Fruit growers with 5 to 50 ha of trellised trees need a self-propelled orchard lift platform. Pickers and pruners stand on it at working height while it creeps along the row. Today they move ladders and carry fruit to bins on the ground. Nobody on the deck should have to hold the wheel in the row. Empty bins come aboard at the front, full ones leave at the back, and two can stand on the deck.

The builder is a steel fabricator that fits bought hydraulics and sells through farm dealers. Its press brake folds up to 2 m, and there is no money for press tools or foundry patterns. The machine works in rain, dust and wet grass, far from a power supply. EN 16952 (orchard work platforms) applies.

| Need | Target or limit |
|---|---|
| Volume | 40 a year |
| Price; factory cost | €62,000; €40,000 |
| Deck load | 1,600 kg, of which 250 kg at either side of the widened floor |
| Bins | 1,200 long x 1,100 wide x 760 mm; 600 kg lifted at each end |
| Floor height | 1.3 m or less lowered, 2.6 m or more raised |
| Width travelling, wheels straight | 2.1 m or less |
| Floor width at work | 2.3 m or more |
| Deck kept level on | 10% cross slope, 7% along the row |
| Climb, deck lowered and fully loaded | 15% on wet grass |
| Road speed | 10 km/h or more |
| Ground clearance | 200 mm or more |
| Empty mass | 3.6 t or less |
| Working time without refuelling or recharging | 10 h |
| Lowering from the ground, without power | within 60 s |

---

**What a loaded deck on a slope asks**

Deck, guards, track and half the lifting gear come to about 1,040 kg. With 1,600 kg aboard, the lift carries 26 kN. All the payload may stand at one end, which puts 21 kN there.

Loaded, the machine weighs about 4,800 kg. A 15% climb takes 7.0 kN, and rolling on grass (6%) another 2.8 kN. At a grip of 0.4, one axle with half the weight holds only 23.5 × 0.4 = 9.4 kN, and less when it is the uphill one, so all four wheels must drive.

**Raising and pitching one deck**

| Layout | At 1.6 t and 1.8 m of rise | Result |
|---|---|---|
| Mast at one end | 26 kN about 1.5 m out puts 39 kN m on its guides, and it blocks the bins | rejected |
| One scissor with a tilting frame | needs a second frame and its own rams under a low floor | rejected |
| Two nested scissors, a ram each | unequal ram strokes pitch the deck | chosen |

The scissors' pivots are 2,660 mm apart and their arms 2,400 mm long. The two nest side by side, so the floor lies at 1,139 mm. A drive arm raises the middle of each main arm, whose head carries the deck. A light head link completes each scissor and carries no deck load. The rear heads sit in slots, because a 5° pitch lengthens the deck line by 10 mm.

Main arms are 50 × 100 × 8 tube. With 10.4 kN on one head, the centre pin sees 12.5 kN m. That is about 300 MPa in the plain tube and about 210 MPa with 30 × 8 doublers, so the doublers stay.

**Level across the row**

Tilting only the deck would leave the raised weight, at an estimated 2.2 m, 0.22 m off centre on a 10% slope. Both axles therefore swing ±7° on trunnions 380 mm up, and the whole chassis stays upright. The front axle floats while the deck is down. Once the deck rises, its rams hold it and move in step with the rear ones.

**Width that comes and goes**

A hinged 500 mm flap would hang to about 0.6 m, into tyres 0.76 m high. Each side deck slides instead, on two 60 × 40 × 6 tubes over acetal pads. Fully out, 2.5 kN at the edge plus its own weight gives 2.4 kN m, or 240 MPa if one tube takes it all. The price is a 45 mm step down from the centre floor.

Each side deck carries its guard. Work platforms are commonly held to 1,100 mm, and a top rail 945 mm up its posts would end only 921 above the centre floor. At 1,130 mm it ends 1,101 above that floor and 1,146 above the side floors. The knee bars across the ends leave about 535 mm open above and below them.

**Bins through the machine**

Rollers carry a bin between bridge posts 1,280 mm apart. Its top passes about 115 mm under the bridge. Four-bar lifts at both ends bring the forks to track height. At the ground the front hoop tips nose down, so an empty bin rides up it. Folded track rails are 1.8 m long and spliced, to suit the brake. Pegs that turn up from the floor lock the bins, and sensors in the floor under the end pegs stop the lift unless those are locked.

**Power, drive and row following**

Ten hours at 5 kW would need a 50 kWh battery, roughly a third of the cost aim. A 19 kW diesel costs far less. Four hub motors would need hoses to wheels that steer and swing. One 35/60 cc motor, a cardan shaft and two bought axles do the same work.

Satellite steering would take several thousand euros. A sprung wand that brushes the trunks moves an angle sensor instead, and slides out 400 mm to reach them. The sensor's lead is coiled and leaves it sideways: in a loop below, it would come down to about 130 mm from the ground on a 10% cross slope. The arm lies 335 mm up, because 15 mm less would leave only 192 under it there.

| Axis | Needs | Has |
|---|---|---|
| Drive | 9.8 kN | 60 cc at 300 bar × 22 ÷ 0.38 m = 16.6 kN, about 13 after losses |
| Each lift ram, at the top | 21 kN × 7.1 ÷ (1 − 0.2 × tan 54°) = 206 kN with the sliders' friction | 110 bore at 180 bar: 171 kN |
| Roll, rear axle, deck down | about 7 kN m | (35 + 23 kN) × 0.23 m = 13.3 kN m |
| Bin lift, links level | 6.8 kN × 0.68 m = 4.6 kN m | 45 kN × 0.167 m = 7.6 kN m |
| Rear bin lift, top | 2.0 kN m | 3.2 kN m |
| Side deck, inward | 13 kN on acetal × 0.2 = 2.6 kN | 3.8 kN |
| Steering, each axle | up to 3.3 kN m standing on dry concrete | 17 kN × 0.12 m = 2.0 kN m |

**Steel for a laser, a saw and a brake**

At 40 a year no die or pattern pays, so the frames are cut, folded and welded.

| Pieces | Material | Process and what it asks |
|---|---|---|
| Rails, lugs, levers, bulkheads | S355 plate | laser; flat outlines, pin holes reamed |
| Arms, beams, posts, slides | S355 tube | saw and drill; straight lengths |
| Side plates, channels, bridge | S235 sheet | laser and brake; one thickness |
| Top rails, front hoop | S355 tube | tube bending; one radius in each piece |
| Tanks, hood, hot brackets | 304 sheet | laser and brake; no paint |
| Floors | aluminium 5052 | laser; screwed down |
| Pins | 42CrMo4 | turned; circlip grooves |
| Sliders; wear pads | acetal | milled; laser cut |

Bought: engine, pumps, motor, axles, wheels, 13 rams, valves, bushes, rollers, lamps and controls.

**Hoses and wires across a moving scissor**

Lines to the deck run inside the front drive arms, loop over the centre pins, pass through guides on the main arms, and climb the bridge posts or turn off to the side decks' rams. The deck, ground and portal stop buttons lie in series with one relay, which cuts every valve coil.

**Order of building, and service**

1. Weld the frames, coat them and press in the bushes.
2. Raise the axles into the chassis and fit the cardan shaft.
3. Fit battery, tanks and valves, then slide the engine in from the right.
4. Pin in the scissors and lower the deck onto them.
5. Push in the side decks; add floors, controls, guards and track. The front cross rail would bar the dashboard's way in, so the controls go on first.
6. Add feeler, bin lifts and wheels; lay the hoses, fill and test.

The pads come out sideways with the side decks in place, and shims take up their wear. For service, a bolt through each of the four foot channels blocks the raised, empty deck; bolts at one scissor alone would leave the other end hanging on its ram.

**Check against the brief**

| Target | Verdict |
|---|---|
| 40 a year | no dedicated tooling needed; whether the shop has the hours for 40 isn't shown |
| Cost and price | not costed: quotes and shop hours must be added up before release; single motor, diesel, feeler and untooled steelwork serve them |
| Deck load 1,600 kg | met by calculation with the load centred (127 kN a ram); missed with all of it at one end, where the ram lacks 35 kN. A 125 bore would give 221 kN and, with a 3.5 L/min lowering regulator, come down in 50 s; neither is in the model yet. 250 kg at one edge adds 3.1 kN m of roll; how the arms share it has to be worked out, then tested |
| Bins, 600 kg each end | met by the rams: 7.6 kN m against 4.6; the strength of links and forks has yet to be calculated. Two stand on the deck, each between pegs 1,275 mm apart |
| Floor height | met: 1,139 and 2,950 mm; levelled at the top on 7%, one end sits about 0.2 m lower |
| Travelling width | met: 1,994 mm over the guards |
| Working width | met: 2,498 mm between the edge tubes |
| Level on 10% and 7% | met: 7° and 5° against 5.7° and 4.0°; a fully lowered deck must first lift off its rests to pitch |
| 15% climb | met by calculation; grip to be tested |
| 10 km/h | met: 500°/s at the wheel is 12 km/h |
| Ground clearance | met: 235 mm under the steel on level ground; on a 10% cross slope with the right side uphill and the feeler out, its arm's end is 310 mm up and the ground there 103, which leaves 207, or about 202 with the arm's play: open until the tyres' loaded radius is known, and the sleeve must rise by whatever is lacking |
| Empty mass | met: 3,200 kg |
| 10 h | met: about 47 L allows 4.7 L/h, or about 16 of the engine's 19 kW |
| Powerless lowering | met: 2.28 L a ram at 3 L/min is 46 s |
| Rain and dust | controller, valve board's box and feeler are IP67, control stations IP65; the whole machine needs a spray test |
| Row following | to be tested |
| EN 16952 | not shown: to be checked clause by clause, toe boards included, as none are drawn |

Weak spots:
- The cross rails are thinner than the top rails and end 1,097 and 1,094 mm above the centre floor. Posts 7 mm longer would bring both to 1,100, and the machine to 1,997 mm wide; the model doesn't have them yet.
- Steering at a standstill on dry concrete lacks 1.3 kN m. This stays open: a 60 bore cylinder would give 3.9 kN m, with a larger steering unit to feed it; neither is drawn.
- A 1,000 N level push on a knee bar's tip gives 316 MPa in S355 at its root, where the gusset doesn't help; the weld there must be calculated before release.
- With the deck up the machine only creeps, and its stability needs a tilt test.

design.py (build123d, millimetres) builds the pieces and their assembly, and ends with product, the parts list, where each made piece names the folder of its shop programs. Its other words: bodies: what moves as one, the first standing still; joins: how the copies of a body hold; joints: a tree, each at 0 in the pose drawn; stops: copies that meet at the end of a range; loops: pins that close a linkage; couples: gears, screws, belts and cables; followers: pushed along until they touch; rolls: how it runs on the floor; cables: drawn only; order: each copy with the way it comes from, and how far; show: about six seconds of the product at work; along: threaded on before the wire is fixed; carries: the load of its use; yearly: how many are made in a year; spec: the ratings, loads, sizes and flows of such a product; drives: what moves each axis; tools: tool points with their payload. Part 1 of 6:

FILE: design.py
"""Self-propelled orchard lift platform with bin lifts. X forward, Y left, Z up; origin on the ground between the axles."""

import math
from contextlib import contextmanager

from build123d import *


def sin(angle):
    return math.sin(math.radians(angle))


def cos(angle):
    return math.cos(math.radians(angle))


def tan(angle):
    return math.tan(math.radians(angle))


def swung(x, y, angle):
    return x * cos(angle) - y * sin(angle), x * sin(angle) + y * cos(angle)


def ram_angle(foot, head, length):
    """How far a link has turned when its ram has that length; foot and head are given from the link's pivot, with the link at 0."""
    a, b = math.hypot(*foot), math.hypot(*head)
    return math.degrees(math.atan2(foot[1], foot[0]) - math.atan2(head[1], head[0]) + math.acos((a * a + b * b - length * length) / (2 * a * b)))


# Tube sections are (width, height, wall) or (diameter, wall). Corners of outlines are (x, y) or (x, y, radius).
SIDES = (1, -1)
CLEAR = {3: 3.4, 4: 4.5, 5: 5.5, 6: 6.6, 8: 9, 10: 11, 12: 13.5, 16: 17.5}  # ISO 273 medium
PITCH = {3: 0.5, 4: 0.7, 5: 0.8, 6: 1, 8: 1.25, 10: 1.5, 12: 1.75, 16: 2, 18: 1.5, 22: 1.5}
WASHER = {8: (8.4, 16, 1.6), 10: (10.5, 20, 2)}  # ISO 7089: bore, outside, thickness

# ---- Wheels and axles
AXLE_X, TYRE_R, WHEEL_Y = 865, 380, 630
KING_Y = 480  # kingpins
STEER, ROLL, AXLE_RATIO, HUB_RATIO = (38, 29.2), 7, 22, 6  # STEER: full lock of the inner and of the outer wheel
LUGS = 20  # each side of a tyre
TREAD_LUG = [(92, -14), (66, -22), (-2, 60), (-58, 135), (-80, 200), (-48, 200), (-30, 142), (24, 72)]
TREAD = [(250, 150), (288, 186), (322, 181), (346, 152), (368, 100), (TYRE_R - 0.4, 40), (TYRE_R - 0.4, 10), (TYRE_R - 1, -20)]
TREAD_LEAN = (-12, -11, -9.5, -6, 0, 6, 10)  # where round the tyre each flat of a lug lies
CARCASS = [(190.5, 130), (190.5, 160, 4), (208, 160), (216, 173), (262, 185, 60), (310, 158, 50), (338, 105, 80), (352, 40)]
AIR = [(230, 155), (264, 166), (298, 145), (323, 100), (336, 35)]
RIM = [(205.5, 174), (205.5, 162.5), (188, 162.5), (188, 116), (176, 108), (176, 84), (162, 72), (162, -60), (188, -92), (188, -162.5), (205.5, -162.5), (205.5, -174)]  # 13 x 15 drop centre
RIM_T, DISC = 5, (10, 18)
STUDS, STUD_CIRCLE, STUD_D, HUB_PILOT = 6, 205, 18, 161  # 6 x M18 x 1.5 on 205, centre 161
HUB_FACE = WHEEL_Y - KING_Y + DISC[0]
DRUM_D, DRUM_END, TRUNNION_D, TRUNNION_END, AXLE_TUBE = 230, 134, 180, 160, 100
STEER_ROD_X, STEER_ROD_END, STEER_ARM = 100, 274, (120, 55)  # the arms are splayed for Ackermann steering
BRAKE_PORT = (-60, 130)
TIE_ROD = math.hypot(STEER_ARM[0] - STEER_ROD_X, KING_Y + STEER_ARM[1] - STEER_ROD_END)
ARM_AT_LOCK = swung(*STEER_ARM, STEER[0])
STEER_TRAVEL = KING_Y + ARM_AT_LOCK[1] - math.sqrt(TIE_ROD**2 - (ARM_AT_LOCK[0] - STEER_ROD_X) ** 2) - STEER_ROD_END  # each way, until the piston bottoms
HUB_BEARING, HUB_BEARING_AT = (70, 110, 25), (88, 172)  # taper roller 32014
SAE_B, SAE_A = (101.6, 146), (82.55, 106.4)  # SAE J744 two-bolt flanges: pilot, bolt spacing
MOTOR_LENGTH, CARDAN_FLANGE, CARDAN_CIRCLE, FLANGE_T, FLANGE_GAP = 205, 90, 68, 12, 15
CARDAN_ENDS = (-AXLE_X + TRUNNION_END + MOTOR_LENGTH + FLANGE_GAP + FLANGE_T, AXLE_X - TRUNNION_END - FLANGE_GAP - FLANGE_T)
ROLL_X, ROLL_Y, ROLL_FOOT_Z, ROLL_HEAD_Z, ROLL_LUG_T = -110, 230, 300, 720, 12

# ---- Chassis
FRAME_END, FRAME_TOP, SIDE_Y, SIDE_T = 1450, 970, 440, 8
INNER_Y = SIDE_Y - SIDE_T
BAND, BAND_HOLES = (30, 90, 3), (1050, 1350)
REFLECTOR, REFLECTOR_X, REFLECTOR_SCREWS = (90, 40, 6), 1195, 35
BAND_Y, BAND_Z = SIDE_Y + BAND[0] / 2, FRAME_TOP - BAND[1] / 2
ARCHES = {1: (AXLE_X, 410, 458), -1: (AXLE_X, 390, 466)}  # front, rear: centre and radius; they clear the tyres at full lock and full roll
TUCK_Z, TUCK, TUCK_R = 560, 33, 14  # the plates' legs fold inward
NOSE_X, NOSE_T, NOSE_TOP, NOSE_FOOT, NOSE_WAY = 1460, 16, 735, {1: 365, -1: 260}, 70
LEG_FOOT = {1: 40, -1: 170}
VENTS, VENT_X, VENT_W, VENT_TOP, VENT_PITCH = (52, 36, 28, 20), 1372, 84, {1: 800, -1: 700}, 58
TOW_EYE = (1508, 685, 36, 34)
PANEL_T, PANEL_R, PANEL_KNEE, LIP_X, LIP_TOP, LIP_FOOT, LIP_GAP = 5, 6, 770, 1485, 733, 630, (285, 712)
BAY_X, BULKHEAD_T, BAY_FLOOR, BAY_TOP, SILL_Z, OPENING_TOP = 362, 12, 275, 795, 400, {1: 800, -1: 810}  # the engine rocks on its mounts under the right plate
TRAY_Y, TRAY_T, SHAFT_WAY = (60, 430), 12, 110
WAY_D, WAYS, GROMMET_T = 96, [(65, 500), (-65, 500), (0, 755)], 3  # for hoses and loom
AIR_WINDOW, AIR_WINDOWS = (190, 110, 15), [(305, z) for z in (450, 580, 710)]  # behind the radiator
RAIL_Y, RAIL_T, RAIL_FOOT = 155, 15, 500
RAIL_WINDOWS = [(520, 620, 130), (940, 650, 130), (1280, 600, 130)]
BRACKET_X, BRACKET_T, BRACKET_TOP, BRACKET_BOLTS, BRACKET_BOLT_Z, CROSS_T = 145, 20, 570, (-105, -40, 40, 105), 535, 15
TRUNNION_SEAT = TRUNNION_D + 5
RAIL_TIE, RAIL_TIE_Z = (40, 40, 3), 765  # between the roll rams' heads
AXLE_STOP, AXLE_STOP_Z = 70, TYRE_R + AXLE_TUBE / 2 / cos(ROLL) + (RAIL_Y + RAIL_T / 2) * tan(ROLL)
SEAT, SEAT_AT = (100, 100, 8), (1348, 305)  # cross tube beside each lift ram's foot
PAD, PAD_X = (120, 24, 4), 1200
HEADLAMP_AT, TAIL_LAMP_AT, LAMP_SCREWS = (345, 850), (245, 880), 45
CHOCK_AT, CHOCK_SCREWS = (-1275, 810), 112
COUPLER_AT, PLATE_LAMP_Z = (40, 805), 855
ISOLATOR_AT = (-475, 790)  # on the right plate
FUSE_BOX_AT = (65, 840)  # on the left plate
GROUND_STATION_AT, LOWERING_AT, NUT_WAY = (378, 870), {1: (390, 680), -1: (325, 680)}, 44  # on the rear panel's right corner, reached from outside the deck; a handle for each lift ram

# ---- Hood and tanks
HOOD_T, HOOD_X, HOOD_FLANGE, HOOD_Y, HOOD_BOW, HOOD_FACETS, HOOD_Z = 2, 345, 389, 620, 60, 7, (400, 810)
HOOD_SCREW_X, HOOD_SCREW_Z = 379, (470, 780)
HOOD_SLOT, HOOD_SLOTS, HOOD_SLOT_Z = (45, 8), (62, 17, 2, 7), 715  # HOOD_SLOTS: pitches across and up, columns, rows
TANK_T, TANK_Z, TANK_BACK, TANK_EAR, TANK_PORT = 2, (SILL_Z, 770), 290, 215, (150, 530, 40)
TANK_FACE = [(BAY_X - 1, 600), (250, 650), (125, 672), (2, 678)]
TANK_BOLT_Y, TANK_BOLT_Z = 250, (520, 650)
FILLER_GUARD, FILLER_GUARD_Z, FILLER_SCREW = [(275, SIDE_Y + 1), (240, SIDE_Y + 1), (240, 600), (150, 626), (50, 638)], (775, 860), (262, 835)

# ---- Engine bay
CRANK_AT = (30, -60, 495)
ENGINE_FEET = [(x, y) for x in (-175, 175) for y in (-40, -330)]
MOUNT, FOOT_T = (50, 50), 12
FOOT_Z = BAY_FLOOR + TRAY_T + MOUNT[1] - CRANK_AT[2]
EXHAUST_AT, EXHAUST_BOLTS, SILENCER_Z = (185, -460, 160), 35, 335
SILENCER_STAY_T, SILENCER_LUG_T, STAY_SLOT = 6, 14, 4  # the silencer grows along the slots as it warms
ENGINE_FRONT, STAY_ON_ENGINE, STAY_ON_SILENCER = -495, [(-95, z) for z in (40, -20)], [(x, -88) for x in (-150, -95)]
OIL_FILLER_AT = (-30, -480)  # on the gear case, under the hood
SHIELD, SHIELD_T = (120, 125), 2  # between the silencer and each outer rubber mount
PUMP_LENGTH = 190
RADIATOR_AT, RADIATOR_BOLTS = (-293, -390), (0, 160)
RADIATOR_T, RADIATOR_Y, RADIATOR_Z, FAN_D = 50, (-215, 195), (103, 488), 330
BATTERY_AT, BATTERY, BATTERY_LEDGE, BATTERY_POST = (-210, 190), (278, 175, 190), (8, 20), (113, -50)
BATTERY_BOLT, BATTERY_CLAMP = BATTERY[1] / 2 + 25.5, 80
WALL_BOLTS = 35  # units hang on a bulkhead by two bolts this far each side of their place
WALL_UNITS = {1: {"Valve manifold": (30, 620), "Air cleaner": (-290, 725), "Fuel filter": (-300, 540), "Oil filter": (160, 540)},
              -1: {"Controller": (-100, 670), "Board box": (95, 650), "Brake valve": (-160, 545)}}
BOARD, BOARD_Z, BOX = (140, 100, 1.6), 16, (180, 130, 46)
BOARD_PLUGS = [(-50, -60, 2, 12), (0, -32, -41, 9), (0, 32, -41, 9), (50, 26, 38, 9)]  # supply, coils twice, CAN: its gland's x, its place and its height
BOARD_SCREWS, LID_SCREWS = [(x, y) for x in (-65, 0, 65) for y in (-45, 45)], [(x, y) for x in (-82, 82) for y in (-57, 57)]

# ---- Scissors
PIVOT_X, PIVOT_Z, HEAD_Z, ARM = 1330, 855, 980, 1200  # ARM: half an arm
FOLDED = math.degrees(math.asin((HEAD_Z - PIVOT_Z) / (2 * ARM)))
CENTRE_X, CENTRE_Z, SLIDE_X = PIVOT_X - ARM * cos(FOLDED), (PIVOT_Z + HEAD_Z) / 2, PIVOT_X - 2 * ARM * cos(FOLDED)
MAIN_ARM, DRIVE_ARM, HEAD_LINK, TORQUE_TUBE, TORQUE_AT = (50, 100, 8), (50, 150, 10), (25, 80, 3), (100, 100, 10), 100
ARM_TAIL, ARM_BEVEL, DOUBLER = 50, 35, (800, 30, 8)
BOSS_D, BOSS_LONG, BOSS_SHORT, BOSS_PLAY, BOSS_EDGE = 54, 63, 33, 0.2, 1
LANE_GAP, PIN_ROOM = 1, 6  # on each side of a boss or an eye; more between the two scissors, where the pins' ends pass
BOSS_CENTRE = BOSS_LONG + PIN_ROOM
BIG_PIN, BIG_SEAT, BIG_BUSH = 40, 44, 30
DRIVE_Y = 259
MAIN_Y = {end: DRIVE_Y + end * (BOSS_CENTRE + LANE_GAP) for end in SIDES}  # the front scissor lies outside the rear one
LINK_Y = {end: MAIN_Y[end] + end * ((BOSS_LONG + BOSS_SHORT) / 2 + LANE_GAP) for end in SIDES}
FOOT_CHANNEL, HEAD_CHANNEL, CHANNEL_X, SERVICE_HOLE = (72, 36, 6, 8), (70, 33, 5, 6), (5, 1135), (190, 23)  # folded from plate: width, height, thickness, inside radius
CHANNEL_STOP = (70, 33, 10)
HEAD_RELIEF = 10  # behind the band the side plates are cut away this far round the lowered deck's outer channels
SLIDER, SLIDER_CORNER, SLIDER_BORE, SLIDER_EDGE = (120, 59, 22), 10, BIG_PIN + 0.2, 7  # its chamfer clears the channel's bends
OUT_OF_CHANNEL = CHANNEL_X[1] + SLIDE_X + SLIDER[0] / 2 + 10
FOOT_WEB, HEAD_WEB = {1: INNER_Y, -1: 86}, {1: 430, -1: 88}
TRACK_BEAM, TRACK_BEAM_END, STAY_X, STAY_T, STAY_BACK = (60, 60, 4), 900, 1060, 10, 14
TRACK_Z = PIVOT_Z - FOOT_CHANNEL[0] / 2
LEVER, LEVER_T, LEVER_Y, LIFT_FOOT = (330, 70), 15, 35, (1240, 315)  # the ram's pin lies under the arm's line, which keeps its leverage at the top
KEEPER, RAM_PIN_WAY = 30, 90  # from a ram pin's axis to the bolt that locks it; the hole that it goes in by
PIVOT_LUG_T, HEAD_LUG_T, HEAD_SLOT = 15, 10, 16
PITCH_RANGE = 5
HOSE_GUIDE, HOSE_GUIDE_AT, HOSE_OVER_BOSS = (60, 6), (300, 650, 1000), 46
GUIDE_Y = MAIN_Y[1] + (MAIN_ARM[0] + HOSE_GUIDE[0]) / 2

# ---- Rams: bore, rod, stroke, closed length, tube, pin, width of the base's and the rod's eye. Their pistons bottom at the ends of travel.
LIFT_RAM = (110, 50, 240, 542, 125, 40, 53, 53)  # fully out with the floor 2950 high
LIFT_VALVE = (34, 60, (80, 160))  # on its barrel: height, width, place
ROLL_RAM = (50, 30, 57, 391, 60, 30, 30, 30)  # it bottoms as the axle meets its stop
SIDE_RAM = (35, 25, 500, 710, 45, 20, 20, 20)
BIN_RAM = {1: (40, 25, 262, 519, 50, 20, 63, 20), -1: (40, 25, 252, 541, 50, 20, 63, 20)}  # front, rear
FEELER_RAM, FEELER_PORTS = (25, 16, 410, 560, 35, 12, 51, 41), 19.5  # twin-walled, with both ports in its base

# ---- Pins: diameter, grip, end play, height and rim of the head or collar, slider stub. Over welded lugs the end play is wide; a shim ring takes up most of it, and is left out where the lugs come out wide.
PIN_PLAY, PIN_TAIL = 0.05, 4
SHIM, SHIM_T = {12: 18, 20: 28, 30: 42, 40: 50}, 1.2  # DIN 988
SUPPORT_T = 2.5  # DIN 988 S: a support ring lies between a circlip and a boss that turns, and behind each slider
CIRCLIP = {12: (11.5, 1.1, 1, 1.8, 3.3, 3.3), 20: (19, 1.3, 1.2, 2.6, 4, 3.6), 30: (28.6, 1.6, 1.5, 3.5, 5, 4.2), 40: (37.5, 1.85, 1.75, 4.4, 6, 5.6)}  # DIN 471: groove, its width; the ring's thickness, back, lugs, gap
PINS = {"Pivot pin": (40, 65, 2, 6, 5, 0), "Scissor pin": (40, 85, 2, 6, 5, 0), "Ram pin": (40, 85, 2, 6, 20, 0), "Centre pin": (40, BOSS_LONG + BOSS_CENTRE + BOSS_SHORT + 2 * LANE_GAP, 1 + 2 * SUPPORT_T, 0, 0, 0),
        "Foot pin": (40, BOSS_LONG, 0.5 + SUPPORT_T, 40, 5, 24), "Link pin": (40, BOSS_SHORT, 0.5 + SUPPORT_T, 5, 5, 24), "Roll pin": (30, 56, 2, 5, 5, 0), "Lift pin": (20, 85, 2, 5, 5, 0), "Lug pin": (20, 42, 2, 5, 5, 0),
        "Knee pin": (12, 58, 2, 4, 5, 0), "Peg pin": (12, 28, 2, 4, 5, 0), "Feeler pin": (12, 60, 2, 4, 5, 0)}

# ---- Centre deck
DECK_BEAM, DECK_BEAM_Y, DECK_X, DECK_Y = (60, 60, 6), (58, 460), (-1540, 1700), 640
DECK_BEAM_X, DECK_BEAM_BEVEL = (-1485, 1610), 55
BEAM_TOP = FRAME_TOP + PAD[2] + DECK_BEAM[1]
SLEEVE, CARRIER, SLEEVE_END, SLIDE_AT = (80, 50, 3), (70, 50, 4), 490, (1000, -800)
PLUG, PLUG_SPIGOT, PLUG_PLAY, PLUG_EDGE, PLUG_AT = (36, 2), (25, 3), 0.2, 0.5, (-455, -415, -375)  # wear plugs on the slide tube's tail
MOUTH_PLUG_AT = 460  # one in the sleeve's mouth carries only the side deck that is drawn right in
OUTRIGGER, OUTRIGGER_END, OUTRIGGER_TOP = (40, 40, 4), 650, BEAM_TOP - 2 * DECK_BEAM[2]  # one under each slide tube and rib of a side deck
WEAR_PAD, WEAR_PAD_BOLTS, PAD_SHIM_T = (120, 36, 15), 35, 2
WEAR_PAD_Y = OUTRIGGER_END - WEAR_PAD[0] / 2
LINER, LINER_AT, LINER_SCREWS = (450, 30, 6), 255, (-100, 150)
STOOL, STOOL_END, FLOOR_RIB, RIB_X, FLOOR_SCREW_Y = (50, 70, 3), 100, (60, 30, 5), (-1425, -900, -450, 0, 450, 900, 1425), (120, 400)
TOE_STRIP, RIB_END = (4, FLOOR_RIB[1]), DECK_Y - 5  # the strip shuts the slot over a side deck's floor
FRONT_BEAM, REAR_BEAM, FLOOR_T = (80, 100, 3), (50, 100, 3), 5
RIB_TOP = BEAM_TOP + STOOL[1] + FLOOR_RIB[1]
FLOOR_Z = RIB_TOP + FLOOR_T
LIFT_RANGE = ram_angle((PIVOT_X - LIFT_FOOT[0], LIFT_FOOT[1] - PIVOT_Z), (LEVER[0], -LEVER[1]), LIFT_RAM[2] + LIFT_RAM[3]) - FOLDED
WORK_LIFT = round(LIFT_RANGE) - 10  # room is left above it to pitch the deck
SLOPE_SENSOR_X, SLOPE_SENSOR_SCREWS = 1200, 30

# ---- Bridge, portal and ladder
POST, POST_FOOT, POST_LEAN, BRIDGE_Z = (80, 140, 4), (1615, 1015), 9, 2075
POST_LENGTH, POST_Y = (BRIDGE_Z - POST_FOOT[1]) / cos(POST_LEAN), DECK_Y + POST[0] / 2
POST_WAY = (55, 38, 44)  # for four hoses
COVER, COVER_T, COVER_SCREWS = (135, 1050, 120), 2, [(s, t) for s in (170, 450, 730, 1010) for t in (-48, 48)]
BRIDGE_T, BRIDGE_TOP, DASH_X, CAP_T = 3, 2212, 1712, 4
BRIDGE = [(DASH_X + 1.5, 2118), (DASH_X + 1.5, BRIDGE_Z + 1.5), (1880, BRIDGE_Z + 1.5), (1892, 2145), (1868, BRIDGE_TOP - 1.5), (1690, BRIDGE_TOP - 1.5)]
BRIDGE_END = DECK_Y + POST[0] - CAP_T
DASH_T, DASH_Z, DASH_SCREW_Y, DASH_SCREW_Z = 3, (2080, 2207), (-660, -330, 0, 330, 660), 2104
DASH_STRIP, MOUNT_PLATE_X, MOUNT_PLATE_Y, BACKING_T = (1360, 20), (1730, 1850), (-555, -190), 6  # they carry the threads
CLIP_SCREWS_AHEAD, CLIP_SCREWS_BELOW = (0.3, (-380, 380)), (1735, (-480, -160, 160, 480))  # they hold the loom's clips inside the bridge
STOP_AT, KEY_AT, TOGGLES = (-330, 2165), (-420, 2165), [(y, z) for y in (60, 130, 200, 270) for z in (2138, 2180)]
WHEEL_AT, WHEEL_TILT, WHEEL_RISE, WHEEL_D, WHEEL_SCREWS, WHEEL_HOLE = (1790, -255), 22, 125, 330, 46, 90
STICK_AT, STICK_SCREWS, STICK_HOLE = (1780, -505), 32, 62
POD, POD_X, GAUGE_AT, GAUGE_HOLE, GAUGE_CIRCLE = [(-120, 0), (-88, 68), (-20, 110), (60, 110), (125, 68), (150, 0)], (1735, 1850), (20, 55), 72, 86
POD_T, THROTTLE_AT, THROTTLE_SCREWS = 4, 940, 30
PORTAL_POST, PORTAL_BEAM, PORTAL_Z, PORTAL_END = (50, 50, 3), (70, 70, 4), 2090, 697
PORTAL_X, PORTAL_Y = DECK_X[0] + PORTAL_POST[0] / 2, DECK_Y + PORTAL_POST[0] / 2
STATION_Y, STATION_SCREWS = 520, 62
POLE, POLE_TOP, POLE_LEAN, POLE_LENGTH, STEP_AT = (40, 40, 3), (-1568, 1250), 10, 815, (190, 480, 770)
STEP, STEP_EAR, STEP_T, STEP_HOLE, STEP_HOLE_AT = (400, 70), 50, 4, (40.4, 41.4), 44  # the pole passes through each tread, between two aprons
LADDER_LUG_T, LADDER_LUG_Z, POLE_HOLE, POLE_HOLES = 8, (1075, 1235), 20, (22, 110)

# ---- Bin track
ROLLER, ROLLER_PITCH, ROLLERS, ROLLER_Z = (50, 52), 75, 24, FLOOR_Z + 33
TRACK_T, TRACK_WEB, TRACK_FOOT, TRACK_SHELF, TRACK_LIP = 3, 540, ROLLER_Z - 22, ROLLER_Z + 20, (585, ROLLER_Z + 68)
STRIP = (40, 8)
STRIP_Y = TRACK_WEB - ROLLER[1] - STRIP[1]  # its inner face
TIE_X, TIE_W, TIE_T, TIE_TOP, SPLICE_BOLTS = (-1425, -450, 450, 1425), 120, 5, ROLLER_Z + 16, 4
TRACK_HALF = ROLLERS * ROLLER_PITCH / 2
ROLLER_X = [(k + 0.5) * ROLLER_PITCH - TRACK_HALF for k in range(ROLLERS)]
PEG_X, PEG_BASE, PEG_SCREWS, PEG_PIVOT, PEG_LUG_T = (-1275, 0, 1275), (176, 40, 5), 75, 17.5, 6  # bin stops: three pairs of pegs hold two bins
PEG, PEG_EYE, PEG_DROP, PEG_T, PEG_PLAY = 170, 17, 15, 15, 0.2  # upright, a peg drops along its slot, and its heel locks it against its base
PEG_REST = math.degrees(math.asin((ROLLER_Z - PEG_PLAY / 2 - FLOOR_Z - PEG_EYE) / PEG))  # its tip lies on the floor
PEG_UP = round(PEG_REST + 90, 1)
PEG_SWING = round(PEG_REST + math.degrees(math.atan2(PEG_PIVOT, PEG_BASE[1] / 2) + math.acos(PEG_EYE / math.hypot(PEG_PIVOT, PEG_BASE[1] / 2))), 1)
PEG_SENSOR = (12, 1, 30)  # thread, pitch, length; it lies flush in the floor under the heel of each end peg
SENSOR_NUT = (17, 4)  # across flats, height; it locks the sensor from below
PEG_SENSOR_AT = [(x, s * (STRIP_Y - PEG_BASE[2] - PEG_PIVOT)) for x in (PEG_X[0], PEG_X[-1]) for s in SIDES]

# ---- Side decks and guards
SIDE_TRAVEL, EDGE, EDGE_Y, EDGE_Z, SIDE_END = 500, (50, 80, 5), 800, 1066, 1400
EDGE_IN = EDGE_Y - EDGE[0]
EDGE_HOLE, EDGE_HOLE_Z, EDGE_HOLES = 10, 18, [s * (95 + 380 * k) for s in SIDES for k in range(4)]
SLIDE, SLIDE_TAIL = (60, 40, 6), -480  # the tubes are tacked to the edge tube while they lie in their own sleeves
SLIDE_Z = BEAM_TOP + SLEEVE[2] + PLUG[1] + SLIDE[1] / 2
SIDE_RIB, SIDE_RIB_X, SIDE_IN, SIDE_RIB_TOP, SIDE_SCREW_Y = (30, 50, 5), (230, 720, 1085, 1385), 105, 1089, (200, 700)
SIDE_RIB_AT = [s * x for s in SIDES for x in SIDE_RIB_X]
SIDE_RAM_X, SIDE_RAM_Y, SIDE_RAM_Z, SIDE_LUG_T, SIDE_LUG_REACH = 55, (10, 720), 1058, 10, 30
GUARD_POST, GUARD_X, GUARD_FOOT, GUARD_LEAN, GUARD_H = (40, 40, 3), 1340, (712, 1120), 13.5, 1130  # the top rail ends 1100 above the centre floor
GUARD_BAR, GUARD_BAR_AT, MID_POST_FOOT, COPE = (25, 2), (320, 725), 255, 10  # COPE: from a post's end to the top rail's middle
FOOT_BOLTS, POST_SPACER, GUARD_PLATE_T = (30, 100), (16, 2.5), 5
GUARD_FORK = GUARD_POST[0] + 2 * WASHER[10][2]  # between the brackets; a post goes in loose, and washers fill the gap on whichever side it lies
TOP_RAIL, TOP_RAIL_BEND, TOP_RAIL_LEG = (42, 2.5), 85, 85
TOP_RAIL_X = GUARD_X + GUARD_POST[0] / 2 + TOP_RAIL_BEND
OUTER_RAIL, INNER_RAIL, CROSS_LENGTH = (35, 2), (28, 4), 1305
KNEE_BAR, KNEE_AT, KNEE_LENGTH, KNEE_DROP, KNEE_ASIDE = (38, 6), 610, 1330, 65, 25  # the left and the right bar lie side by side
KNEE_SWING, KNEE_SLEEVE, KNEE_PLAY = 75, (20, 4), 0.2  # held up, they let a bin pass; they stop short of the upright, and so fall shut
KNEE_FORK, KNEE_BLOCK_T, KNEE_FOOT = GUARD_POST[0] + 2, 15, 94  # the block's foot meets the post when the bar is level, its top when the bar is up
KNEE_PLATE_T, KNEE_GUSSET = 8, 130
KNEE_IN = GUARD_POST[1] / 2 / cos(GUARD_LEAN) + KNEE_FOOT * tan(GUARD_LEAN)
KNEE_TOP = (KNEE_IN * cos(KNEE_SWING - GUARD_LEAN) - GUARD_POST[1] / 2) / sin(KNEE_SWING - GUARD_LEAN)
TAB, TAB_BOLTS, DISC_T = 100, (34, 78), 3


def on_guard(s):
    """Y and Z of the point s up a guard post."""
    return GUARD_FOOT[0] + s * sin(GUARD_LEAN), GUARD_FOOT[1] + s * cos(GUARD_LEAN)


# ---- Bin lifts; X outward from the lower links' pivot
BIN_PIVOT_X, BIN_PIVOT_Z = 1545, {1: 550, -1: 470}
LINK, TOP_PIN, BIN_RAM_FOOT, BIN_RAM_HEAD = 680, (-25, 130), (0, -170), (640, -58)  # TOP_PIN: the upper link's, on the cross beam
BIN_UP = {1: 48.5, -1: 64}
BIN_DOWN, BIN_TOP = [{end: ram_angle(BIN_RAM_FOOT, BIN_RAM_HEAD, ram[3] + out * ram[2]) for end, ram in BIN_RAM.items()} for out in (0, 1)]
UPPER_SETBACK = swung(13, 0, sum(BIN_UP.values()) / 2)  # a longer upper link tips the fork's nose to the ground on the way down
UPPER_PIVOT = (TOP_PIN[0] - UPPER_SETBACK[0], TOP_PIN[1] - UPPER_SETBACK[1])
UPPER_LINK = (Vector(swung(LINK, 0, BIN_UP[1])) + Vector(UPPER_SETBACK)).length
BACK_T, BACK_Y, BACK_Z, BACK_BOLTS = 10, 280, (-215, 150), [(y, z) for y in (-172, 172) for z in (-170, 100)]
BACK_X = NOSE_X + BACK_T - BIN_PIVOT_X
LOWER_LINK, LOWER_Y, UPPER_T, UPPER_Y, UPPER_TIE, UPPER_TIE_AT, LUG_T = (50, 50, 4), 230, 20, 120, (40, 40, 3), 210, 10
SMALL_PIN, SMALL_SEAT, SMALL_BUSH, SMALL_BOSS = 20, 23, 20, 32
BUSH_OVERSIZE = {SMALL_SEAT: 0.06, BIG_SEAT: 0.07, TRUNNION_SEAT: 0.09}  # of a wrapped bush before it is pressed in
FLOATING_BOSS = 57  # each fork is located by one boss alone
WIDE_FORK, NARROW_FORK = [(width + LUG_T) / 2 + LANE_GAP for width in (BOSS_LONG, UPPER_T)]  # from a link's middle to each lug's
CROSS_BEAM, CROSS_BEAM_AT, CROSS_BEAM_END, HINGE_Z, LATCH_AT = (60, 100, 5), (72, 35), LOWER_Y + 3 * WIDE_FORK - LUG_T / 2, 130, (8, 55)
BEAM_IN, BEAM_OUT = CROSS_BEAM_AT[0] - CROSS_BEAM[0] / 2, CROSS_BEAM_AT[0] + CROSS_BEAM[0] / 2
BEAM_LOW, BEAM_HIGH = CROSS_BEAM_AT[1] - CROSS_BEAM[1] / 2, CROSS_BEAM_AT[1] + CROSS_BEAM[1] / 2
FORK_BOSS_Y, FOLD = LOWER_Y + 2 * WIDE_FORK, 62
FORK_ROOT = [swung(BEAM_IN, -95, -FOLD), swung(BEAM_IN, -62, -FOLD), (-15, -40, 10), (BEAM_OUT + 6, -38, 4), (BEAM_OUT, -60)]  # the horn meets the beam when folded, the heel when level
LATCH_BOLT, LATCH_TRAVEL, LATCH_SEAT, LATCH_HOLE = 12, 12, 20, 14
FORK_LATCH = swung(LATCH_AT[0], LATCH_AT[1] - HINGE_Z, -FOLD)
HEEL_BLOCK, HEEL_AT, HEEL_BOLT = (26, 26, 15), (118, -82), (12, 35)
WEB_RIB = [(22, 0), (230, 0), (230, 4), (60, 22), (22, 22)]
HOOP, HOOP_Y, HOOP_Z, HOOP_X, HOOP_R, HOOP_TOE = (42, 3), 300, 60, (-130, 620), 200, 20  # nose down, the hoop is a wedge up which an empty bin rides
HOOP_SLANT = (HOOP_Y - HOOP_R) / sin(HOOP_TOE)
TINE, TINE_Y, TINE_Z, TINE_X, TINE_STRIP = (50, 40, 4), 303, 48, (-100, 1185), (20, 10)
FORK_ROLLER, FORK_ROLLER_X, FORK_ROLLER_Z = (48, 102), [70 + 53 * k for k in range(14)], 50  # a roller goes in loose, and a washer fills the gap
BIN_CATCH = (-25, 14, 10)  # its face, its height over the rollers, its thickness
TRUSS_T, CHEEK_T, RIB_Y = 8, 6, 286
CHEEK_Y = TINE_Y + (TINE[0] + CHEEK_T) / 2
TRUSS_Y = TINE_Y - TINE[0] / 2 - TINE_STRIP[1] - FORK_ROLLER[1] - WASHER[8][2] - TRUSS_T / 2
FORK_TIE, FORK_TIE_AT, ROUND_TIE, ROUND_TIE_AT = (40, 40, 3), (175, -95), (42, 3), (410, -55)
LATTICE = [[(150, 12), (270, 12), (160, -55)], [(295, 8), (215, -50), (225, -90), (280, -80)], [(322, 12), (400, 12), (375, -20), (365, -62), (308, -72)], [(435, 12), (520, 12), (447, -32)], [(548, 12), (625, 12), (492, -28)]]
BIN, BIN_X, BIN_FOOT, BIN_SKID, BIN_WALL = (1200, 1100, 760), 2485, 106, 38, 45
BIN_VENTS = (9, 7, 36, 56)  # columns, rows and their pitches
BIN_PLUG, BIN_PLUGS = 22, [(s * x, z) for s in SIDES for x, z in ((40, 140), (480, 80), (535, 80))]

# ---- Row feeler
FEELER_SLEEVE, FEELER_ARM, FEELER_X, FEELER_Z = (60, 60, 4), (50, 50, 4), 1430, 335
FEELER_SLEEVE_Y, FEELER_ARM_Y, FEELER_PIN_Y, FEELER_TRAVEL = (-480, 640), (-650, 250), (600, 35), 400
FEELER_BOX, FEELER_BOX_Z, FEELER_BOX_Y, FEELER_BOLTS, FEELER_PLUG = (56, 70), (-25, 90), -610, 18, 32  # the plug stands out toward the chassis, where it costs no ground clearance
FEELER_SWING, FEELER_FOLD, WAND_PIVOT, WAND_SOCKET = 80, 90, 115, (24, 290)  # a trunk can swing the wand aside, forward or in reverse
ARM_SPACER = (14, 2.5)
WAND_D, WAND, WAND_BEND, WAND_R, WAND_DEPTH = 16, (260, 70), 35, 40, 100

# ---- Screws
HEX_HEAD = {8: (13, 5.3), 10: (16, 6.4), 12: (18, 7.5), 16: (24, 10)}  # ISO 4017: across flats, height
BUTTON_HEAD = {4: (7.6, 2.2, 2.5), 5: (9.5, 2.75, 3), 6: (10.5, 3.3, 4)}  # ISO 7380: diameter, height, key
CAP_HEAD = {3: (5.5, 3, 2.5)}  # ISO 4762
LOCK_NUT = {10: (16, 11.4)}  # ISO 7040


# ======================================================================== features

def face_of(corners):
    """A face from corners (x, y) or (x, y, radius)."""
    points, edges, runs = [Vector(c[0], c[1]) for c in corners], [], []
    for i, corner in enumerate(corners):
        before, here, after = points[i - 1], points[i], points[(i + 1) % len(points)]
        a, b = (before - here).normalized(), (after - here).normalized()
        radius, half = corner[2] if len(corner) > 2 else 0, a.get_angle(b) / 2
        runs.append((here + a * (radius / tan(half)), here + (a + b).normalized() * (radius / sin(half) - radius), here + b * (radius / tan(half))) if radius else (here,))
    for i, run in enumerate(runs):
        edges += [Edge.make_three_point_arc(*run)] if len(run) == 3 else []
        edges.append(Edge.make_line(run[-1], runs[(i + 1) % len(runs)][0]))
    face = Face(Wire(edges))
    return face if face.normal_at().Z > 0 else -face


def outline(corners, mode=Mode.ADD):
    add(face_of(corners), mode=mode)


def hull(*circles, mode=Mode.ADD):
    """The outline that a belt takes round points (x, y) and circles (x, y, radius), given anticlockwise."""
    circles, spans, edges = [(Vector(c[0], c[1]), c[2] if len(c) > 2 else 0) for c in circles], [], []
    for (a, ra), (b, rb) in zip(circles, circles[1:] + circles[:1]):
        out = math.degrees(math.atan2((b - a).Y, (b - a).X) - math.acos((ra - rb) / (b - a).length))
        spans.append((out, a + Vector(cos(out), sin(out)) * ra, b + Vector(cos(out), sin(out)) * rb))
    for (centre, radius), (came, _, start), (out, end, to) in zip(circles, spans[-1:] + spans, spans):
        middle = came + (out - came) % 360 / 2
        edges += [Edge.make_three_point_arc(start, centre + Vector(cos(middle), sin(middle)) * radius, end)] if radius else []
        edges.append(Edge.make_line(end, to))
    add(Face(Wire(edges)), mode=mode)


def strip(line, t, radius):
    """The section of a sheet of thickness t, folded along a centre line with that inside radius."""
    points, edges = [Vector(*p) for p in line], {1: [], -1: []}
    ways = [(b - a).normalized() for a, b in zip(points, points[1:])]
    for point, came, goes in zip(points, ways[:1] + ways, ways + ways[-1:]):
        across, turn = Vector(0, 0, 1).cross(came + goes).normalized(), came.cross(goes).Z
        for side in SIDES:
            p = point + across * (side * t / 2 / cos(came.get_angle(goes) / 2))
            edges[side].append((p.X, p.Y, 0 if abs(turn) < 1e-9 else radius if turn * side > 0 else radius + t))
    outline(edges[1] + edges[-1][::-1])


def pierce(d, *centres):
    with Locations(*[tuple(c) for c in centres]):
        Circle(d / 2, mode=Mode.SUBTRACT)


def tube_section(section, plane=Plane.YZ):
    with BuildSketch(plane) as sketch:
        if len(section) == 3:
            width, height, wall = section
            RectangleRounded(width, height, 2 * wall)
            RectangleRounded(width - 2 * wall, height - 2 * wall, wall, mode=Mode.SUBTRACT)
        else:
            Circle(section[0] / 2)
            Circle(section[0] / 2 - section[1], mode=Mode.SUBTRACT)
    return sketch.sketch


def tube(section, start, end, mitres=(0, 0), bevels=(0, 0)):
    """A length of tube along X; mitres slant its ends across Y, bevels across Z."""
    over = max(section) if any(mitres + bevels) else 0
    extrude(tube_section(section, Plane.YZ.offset(start - over)), amount=end - start + 2 * over, dir=(1, 0, 0))
    for x, way, mitre, bevel in zip((start, end), SIDES, mitres, bevels) if over else ():
        split(bisect_by=Plane((x, 0, 0), z_dir=(way, -way * tan(mitre), -way * tan(bevel))))


def rod(d, a, b, mode=Mode.ADD):
    add(Solid.make_cylinder(d / 2, (Vector(b) - Vector(a)).length, Plane(a, z_dir=Vector(b) - Vector(a))), mode=mode)


def drill(d, way, depth, *mouths):
    """Holes from each mouth along a direction."""
    add([Solid.make_cylinder(d / 2, depth, Plane(mouth, z_dir=way)) for mouth in mouths], mode=Mode.SUBTRACT)


def cross_drill(d, axis, *centres, reach=100):
    """Holes right through, along an axis."""
    drill(d, axis, 2 * reach, *[Vector(c) - Vector(axis) * reach for c in centres])


def block(xs, ys, zs, radius=0, along=Axis.Z, mode=Mode.ADD):
    solid = Solid.make_box(*(max(v) - min(v) for v in (xs, ys, zs)), Plane((min(xs), min(ys), min(zs))))
    add(solid.fillet(radius, solid.edges().filter_by(along)) if radius else solid, mode=mode)


def both(half):
    return -half, half


def thread(d, mouth, way, depth, male=False, fine=None):
    return {"male": male, "d": d, "pitch": fine or PITCH[d], "from": list(mouth), "to": list(Vector(mouth) + Vector(way) * depth)}


def tap(threads):
    for t in threads:
        rod(t["d"], t["from"], Vector(t["to"]) + (Vector(t["to"]) - Vector(t["from"])).normalized() * 3, Mode.SUBTRACT)


X, Y, Z = Vector(1, 0, 0), Vector(0, 1, 0), Vector(0, 0, 1)


# ======================================================================== chassis

def arch_x(end, z):
    """Where a wheel arch meets its plate's leg at that height."""
    x, centre, radius = ARCHES[end]
    return x + math.sqrt(radius**2 - (z - centre) ** 2)


def leg_length(end):
    return round((TUCK_Z - (TUCK_R + SIDE_T) * sin(TUCK) - NOSE_FOOT[end] - 2) / cos(TUCK))


def side_plate(side):
    """Drawn in the side view, inner face on z = 0; the vehicle's middle lies toward side * Z."""
    with BuildPart() as plate:
        with BuildSketch():
            nose = [(FRAME_END, FRAME_TOP), (FRAME_END, PANEL_KNEE + 5, 20), (LIP_X + 8, LIP_TOP), (LIP_X + 8, LIP_FOOT - 5), (NOSE_X, LIP_FOOT - 25, 20), (NOSE_X, TUCK_Z), (ARCHES[1][0], TUCK_Z), (ARCHES[1][0], SILL_Z - 50)]
            outline(nose[::-1] + [(-c[0], *c[1:]) for c in nose])
            for end in SIDES:
                with Locations((end * TOW_EYE[0], TOW_EYE[1])):
                    Circle(TOW_EYE[2])
                pierce(TOW_EYE[3], (end * TOW_EYE[0], TOW_EYE[1]))
                pierce(2 * ARCHES[end][2], (end * ARCHES[end][0], ARCHES[end][1]))
                for k, height in enumerate(VENTS):
                    if (z := VENT_TOP[end] - k * VENT_PITCH) > TUCK_Z:
                        with Locations((end * VENT_X, z)):
                            RectangleRounded(VENT_W, height, 3, mode=Mode.SUBTRACT)
            foot = SILL_Z if side > 0 else 0  # the left plate keeps a sill under the tanks
            outline([(-BAY_X, foot), (BAY_X, foot), (BAY_X, OPENING_TOP[side]), (-BAY_X, OPENING_TOP[side])], Mode.SUBTRACT)
            with Locations(((CHANNEL_STOP[2] - sum(CHANNEL_X)) / 2, HEAD_Z)):
                RectangleRounded(CHANNEL_X[1] - CHANNEL_X[0] + CHANNEL_STOP[2] + 2 * HEAD_RELIEF, HEAD_CHANNEL[0] + 2 * HEAD_RELIEF, HEAD_RELIEF, mode=Mode.SUBTRACT)
            pierce(BIG_PIN + 2, (CENTRE_X, CENTRE_Z))
            pierce(6, *[(CHOCK_AT[0] + s * CHOCK_SCREWS, CHOCK_AT[1]) for s in SIDES])
            if side > 0:
                pierce(6, *[(s * FILLER_SCREW[0], FILLER_SCREW[1]) for s in SIDES])
                pierce(CLEAR[8], *[(FUSE_BOX_AT[0] + s * WALL_BOLTS, FUSE_BOX_AT[1]) for s in SIDES])
                pierce(POST_WAY[2], FUSE_BOX_AT)
            else:
                pierce(6, *[(s * HOOD_SCREW_X, z) for s in SIDES for z in HOOD_SCREW_Z])
                pierce(22.3, ISOLATOR_AT)
        extrude(amount=-side * SIDE_T)
        fold = Axis((0, TUCK_Z, side * TUCK_R), (-side, 0, 0))
        for end in SIDES:
            root = end * arch_x(end, TUCK_Z), end * NOSE_X
            with BuildSketch(Plane((sum(root) / 2, TUCK_Z, -side * SIDE_T / 2), X, -Y)):
                Rectangle(abs(root[1] - root[0]), SIDE_T)
            revolve(axis=fold, revolution_arc=TUCK)
            with BuildSketch(Plane(Pos(fold.position) * Rot(X=-side * TUCK) * Pos(0, 0, -side * TUCK_R))):
                outline([(root[0], 0), (root[1], 0), (root[1], -leg_length(end), 10), (root[1] - end * LEG_FOOT[end], -leg_length(end), 10), (root[0] + end * 22, -0.45 * leg_length(end), 150)])
                if VENT_TOP[end] - 3 * VENT_PITCH < TUCK_Z:
                    with Locations((end * VENT_X, VENT_TOP[end] - 3 * VENT_PITCH - TUCK_Z)):
                        RectangleRounded(VENT_W, VENTS[3], 3, mode=Mode.SUBTRACT)
            extrude(amount=-side * SIDE_T)
    return plate.part


def make_left_side_plate():
    return side_plate(1)


def make_right_side_plate():
    return side_plate(-1)


def make_band():
    with BuildPart() as band:
        tube(BAND, *both(FRAME_END - CAP_T))
        cross_drill(BIG_PIN + 2, Y, *[(s * CENTRE_X, 0, CENTRE_Z - BAND_Z) for s in SIDES])
        cross_drill(25, Y, *[(s * x, 0, 0) for s in SIDES for x in BAND_HOLES])
        drill(4, -Y, 2 * BAND[2], *[(s * REFLECTOR_X + k * REFLECTOR_SCREWS, BAND[0] / 2, 0) for s in SIDES for k in SIDES])
    return band.part


def cap(width, height, t, radius):
    with BuildPart() as plate:
        with BuildSketch():
            RectangleRounded(width, height, radius)
        extrude(amount=t / 2, both=True)
    return plate.part


def make_band_cap():
    return cap(BAND[0], BAND[1], CAP_T, 2 * BAND[2])


def end_panel(lamps, rear):
    """Drawn in the side view, across Z."""
    with BuildPart() as panel:
        with BuildSketch():
            strip([(FRAME_END - PANEL_T / 2, FRAME_TOP), (FRAME_END - PANEL_T / 2, PANEL_KNEE), (LIP_X, LIP_TOP), (LIP_X, LIP_FOOT)], PANEL_T, PANEL_R)
        extrude(amount=INNER_Y, both=True)
        block((NOSE_X, LIP_X + PANEL_T), (LIP_FOOT - 20, LIP_GAP[1]), both(LIP_GAP[0]), 15, Axis.X, Mode.SUBTRACT)
        cross_drill(CLEAR[6], X, *[(FRAME_END, z, y + k * LAMP_SCREWS) for y, z in lamps for k in SIDES], reach=10)
        cross_drill(16, X, *[(FRAME_END, z, y) for y, z in lamps], reach=10)
        if rear:
            cross_drill(22, X, *[(FRAME_END, COUPLER_AT[1], s * COUPLER_AT[0]) for s in SIDES], reach=10)
            cross_drill(22.3, X, *[(LIP_X, z, -y) for y, z in LOWERING_AT.values()], reach=10)
            cross_drill(16, X, (FRAME_END, GROUND_STATION_AT[1], -GROUND_STATION_AT[0]), reach=10)
            cross_drill(4, X, *[(FRAME_END, GROUND_STATION_AT[1] + s * STATION_SCREWS, -GROUND_STATION_AT[0]) for s in SIDES], reach=10)
    return panel.part


def make_front_panel():
    return end_panel([(s * HEADLAMP_AT[0], HEADLAMP_AT[1]) for s in SIDES], False)


def make_rear_panel():
    return end_panel([(s * TAIL_LAMP_AT[0], TAIL_LAMP_AT[1]) for s in SIDES] + [(0, PLATE_LAMP_Z)], True)


def nose_plate(end):
    knee = TUCK_Z - TUCK_R * tan(TUCK / 2)
    with BuildPart() as plate:
        with BuildSketch():
            half = [(INNER_Y - (knee - NOSE_FOOT[end]) * tan(TUCK), NOSE_FOOT[end]), (INNER_Y, knee, TUCK_R), (INNER_Y, NOSE_TOP)]
            outline(half + [(-c[0], *c[1:]) for c in half[::-1]])
            pierce(12, *[(y, BIN_PIVOT_Z[end] + z) for y, z in BACK_BOLTS])
            pierce(NOSE_WAY, (0, BIN_PIVOT_Z[end] + 70))
            if end < 0:
                pierce(NUT_WAY, *LOWERING_AT.values())
        extrude(amount=NOSE_T / 2, both=True)
    return plate.part


def make_front_nose_plate():
    return nose_plate(1)


def make_rear_nose_plate():
    return nose_plate(-1)


def bulkhead(end):
    with BuildPart() as plate:
        with BuildSketch():
            half = [(SHAFT_WAY / 2, BAY_FLOOR), (INNER_Y, BAY_FLOOR), (INNER_Y, BAY_TOP), (FOOT_WEB[-1], BAY_TOP), (FOOT_WEB[-1], TRACK_Z)]
            outline(half + [(-y, z) for y, z in half[::-1]])
            with Locations((0, BAY_FLOOR)):
                SlotCenterToCenter(2 * (TYRE_R - BAY_FLOOR), SHAFT_WAY, rotation=90, mode=Mode.SUBTRACT)
            pierce(WAY_D, *WAYS)
            if end < 0:
                with Locations(*AIR_WINDOWS):
                    RectangleRounded(*AIR_WINDOW, mode=Mode.SUBTRACT)
            pierce(CLEAR[8], *[(y + s * WALL_BOLTS, z) for y, z in WALL_UNITS[end].values() for s in SIDES])
            pierce(8, *[(end * TANK_BOLT_Y, z) for z in TANK_BOLT_Z])
        extrude(amount=BULKHEAD_T / 2, both=True)
    return plate.part


def make_front_bulkhead():
    return bulkhead(1)


def make_rear_bulkhead():
    return bulkhead(-1)


def make_engine_tray():
    with BuildPart() as tray:
        with BuildSketch():
            outline([(-BAY_X, -TRAY_Y[1]), (BAY_X, -TRAY_Y[1]), (BAY_X, -TRAY_Y[0]), (-BAY_X, -TRAY_Y[0])])
            pierce(CLEAR[10], *[(CRANK_AT[0] + x, CRANK_AT[1] + y) for x, y in ENGINE_FEET])
            pierce(CLEAR[8], *[(RADIATOR_AT[0], RADIATOR_AT[1] + y) for y in RADIATOR_BOLTS])
            pierce(120, (CRANK_AT[0], CRANK_AT[1] - 230))  # under the oil drain
        extrude(amount=TRAY_T)
    return tray.part


def make_battery_tray():
    with BuildPart() as tray:
        with BuildSketch():
            outline([(-BAY_X, TRAY_Y[0]), (BAY_X, TRAY_Y[0]), (BAY_X, TRAY_Y[1]), (-BAY_X, TRAY_Y[1])])
            pierce(8, *[(BATTERY_AT[0], BATTERY_AT[1] + s * BATTERY_BOLT) for s in SIDES])
            pierce(200, (130, sum(TRAY_Y) / 2))
        extrude(amount=TRAY_T)
    return tray.part


def make_battery_clamp():
    with BuildPart() as clamp:
        with BuildSketch():
            strip([(14, 1.5), (-18, 1.5), (-18, BATTERY_LEDGE[1] + 1.5), (-33.4, BATTERY_LEDGE[1] + 1.5)], 3, 3)
        extrude(amount=BATTERY_CLAMP / 2, both=True)
        cross_drill(CLEAR[8], Y, (0, 0, 0), reach=5)
    return clamp.part


def make_heat_shield():
    out = CRANK_AT[1] + ENGINE_FEET[1][1] + TRAY_Y[1] + 4
    with BuildPart() as shield:
        with BuildSketch():
            strip([(-20, -SHIELD_T / 2), (out, -SHIELD_T / 2), (out, SHIELD[1])], SHIELD_T, 3)
        extrude(amount=SHIELD[0] / 2, both=True)
        cross_drill(CLEAR[10], Y, (0, 0, 0), reach=5)
    return shield.part


def make_silencer_stay():
    (top, middle), (far, near) = STAY_ON_ENGINE, STAY_ON_SILENCER
    with BuildPart() as stay:
        with BuildSketch():
            hull((*top, 15), (*far, 15), (*near, 15))
            pierce(CLEAR[8], top, middle)
            with Locations(far, near):
                SlotCenterToCenter(STAY_SLOT, CLEAR[8], mode=Mode.SUBTRACT)
        extrude(amount=SILENCER_STAY_T)
    return stay.part


def make_inner_rail():
    root, nose, seat = BAY_X + BULKHEAD_T, NOSE_X - NOSE_T, SEAT_AT[0] + SEAT[0] / 2
    with BuildPart() as rail:
        with BuildSketch():
            outline([(root, 400), (560, 400, 40), (660, RAIL_FOOT, 40), (1080, RAIL_FOOT, 40), (1180, 240, 30), (seat + 2, 240, 10), (seat + 2, NOSE_FOOT[1]), (nose, NOSE_FOOT[1]), (nose, NOSE_TOP), (PIVOT_X + 80, BAY_TOP), (root, BAY_TOP)])
            hull((PIVOT_X - 45, BAY_TOP), (PIVOT_X + 80, BAY_TOP), (PIVOT_X, PIVOT_Z, 45))
            pierce(BOSS_D, (PIVOT_X, PIVOT_Z))
            pierce(RAM_PIN_WAY, LIFT_FOOT)
            for x, z, d in RAIL_WINDOWS:
                pierce(d, (x, z))
        extrude(amount=RAIL_T / 2, both=True)
    return rail.part

def make_cross_plate():
    with BuildPart() as plate:
        with BuildSketch():
            Rectangle(2 * RAIL_Y - RAIL_T, BRACKET_TOP - RAIL_FOOT)
            pierce(CLEAR[16], *[(y, 0) for y in BRACKET_BOLTS])
        extrude(amount=CROSS_T / 2, both=True)
    return plate.part


def make_axle_bracket():
    with BuildPart() as bracket:
        with BuildSketch():
            hull((0, 0, 125), (130, BRACKET_TOP - TYRE_R - 10, 10), (-130, BRACKET_TOP - TYRE_R - 10, 10))
            pierce(TRUNNION_SEAT, (0, 0))
            pierce(16, *[(y, BRACKET_BOLT_Z - TYRE_R) for y in BRACKET_BOLTS])
        extrude(amount=BRACKET_T / 2, both=True)
    return bracket.part


def make_ram_seat():
    with BuildPart() as seat:
        tube(SEAT, *both(RAIL_Y - RAIL_T / 2))
    return seat.part


def make_seat_lug():
    x, z = SEAT_AT[0] - LIFT_FOOT[0], SEAT_AT[1] - LIFT_FOOT[1]
    with BuildPart() as lug:
        with BuildSketch():
            hull((0, 0, 40), (70, z - 70), (x + 10, z - 70), (x + 10, z + 70), (85, z + 70))
            with Locations((x, z - 0.2)):
                RectangleRounded(SEAT[0] + 0.4, SEAT[1] + 0.4, 2 * SEAT[2], mode=Mode.SUBTRACT)
            pierce(BIG_PIN, (0, 0))
            pierce(8, (KEEPER, 0))
        extrude(amount=LEVER_T / 2, both=True)
    return lug.part


def make_roll_lug():
    reach = ROLL_Y - RAIL_Y - RAIL_T / 2
    with BuildPart() as lug:
        with BuildSketch():
            hull((0, 0, 32), (-reach, 60), (-reach, -50))
            pierce(ROLL_RAM[5], (0, 0))
        extrude(amount=ROLL_LUG_T / 2, both=True)
    return lug.part


def make_rail_tie():
    with BuildPart() as tie:
        tube(RAIL_TIE, *both(RAIL_Y - RAIL_T / 2))
    return tie.part


def make_axle_stop():
    with BuildPart() as stop:
        with BuildSketch():
            outline([(-AXLE_STOP, RAIL_FOOT), (-AXLE_STOP / 2, AXLE_STOP_Z, 5), (AXLE_STOP / 2, AXLE_STOP_Z, 5), (AXLE_STOP, RAIL_FOOT)])
        extrude(amount=RAIL_T / 2, both=True)
    return stop.part


def make_track_beam():
    with BuildPart() as beam:
        tube(TRACK_BEAM, -BAY_X - BULKHEAD_T, TRACK_BEAM_END)
    return beam.part


def make_track_stay():
    rail, web = RAIL_Y - RAIL_T / 2, FOOT_WEB[-1]
    with BuildPart() as stay:
        with BuildSketch():
            outline([(rail, 690), (rail, BAY_TOP), (web + FOOT_CHANNEL[1], TRACK_Z), (web, TRACK_Z), (web, TRACK_Z + 60), (web - STAY_BACK, TRACK_Z + 60, 5), (web - STAY_BACK, 780, 20)])
        extrude(amount=STAY_T / 2, both=True)
    return stay.part


def channel(section, holes=()):
    width, height, t, radius = section
    with BuildPart() as part:
        with BuildSketch(Plane.YZ):
            half = (width - t) / 2
            strip([(-half, height), (-half, t / 2), (half, t / 2), (half, height)], t, radius)
        extrude(amount=(CHANNEL_X[1] - CHANNEL_X[0]) / 2, both=True)
        for x in holes:
            cross_drill(CLEAR[12], Y, (x, 0, SERVICE_HOLE[1]))
    return part.part


def make_foot_channel():  # a bolt dropped through its flanges blocks the raised deck for service
    return channel(FOOT_CHANNEL, both(SERVICE_HOLE[0]))


def make_head_channel():
    return channel(HEAD_CHANNEL)


def make_channel_stop():  # it keeps the slider in its channel, whatever the ram does
    return cap(*CHANNEL_STOP, 3)


def make_rest_pad():
    return cap(*PAD, 3)


def hood_line():
    bow = [(HOOD_X * u, -HOOD_Y - HOOD_BOW * (1 - u * u)) for u in (1 - 2 * k / HOOD_FACETS for k in range(HOOD_FACETS + 1))]
    return [(HOOD_X, -SIDE_Y - HOOD_T / 2), *bow, (-HOOD_X, -SIDE_Y - HOOD_T / 2)]


def make_hood():
    with BuildPart() as hood:
        with BuildSketch(Plane.XY.offset(HOOD_Z[0])):
            strip([(HOOD_FLANGE, -SIDE_Y - HOOD_T / 2), *hood_line(), (-HOOD_FLANGE, -SIDE_Y - HOOD_T / 2)], HOOD_T, 3)
        extrude(amount=HOOD_Z[1] - HOOD_Z[0])
        cross_drill(CLEAR[6], Y, *[(s * HOOD_SCREW_X, -SIDE_Y, z) for s in SIDES for z in HOOD_SCREW_Z], reach=5)
        with BuildSketch(Plane((-HOOD_X, -(SIDE_Y + HOOD_Y) / 2, HOOD_SLOT_Z), Y, X)):
            with GridLocations(*HOOD_SLOTS):
                SlotOverall(*HOOD_SLOT)
        extrude(amount=HOOD_T, both=True, mode=Mode.SUBTRACT)
    return hood.part


def make_hood_top():
    with BuildPart() as top:
        with BuildSketch():
            outline([(x + math.copysign(HOOD_T / 2, x), y - HOOD_T / 2) for x, y in hood_line()])
        extrude(amount=HOOD_T)
    return top.part


TANK_WALL = (TANK_Z[1] - TANK_Z[0]) / 2 - TANK_T


def make_tank_shell():
    with BuildPart() as shell:
        with BuildSketch():
            strip([(TANK_FACE[0][0], TANK_EAR), *TANK_FACE], TANK_T, 3)
        extrude(amount=TANK_WALL, both=True)
        cross_drill(CLEAR[8], X, *[(BAY_X, TANK_BOLT_Y, z - sum(TANK_Z) / 2) for z in TANK_BOLT_Z], reach=5)
    return shell.part
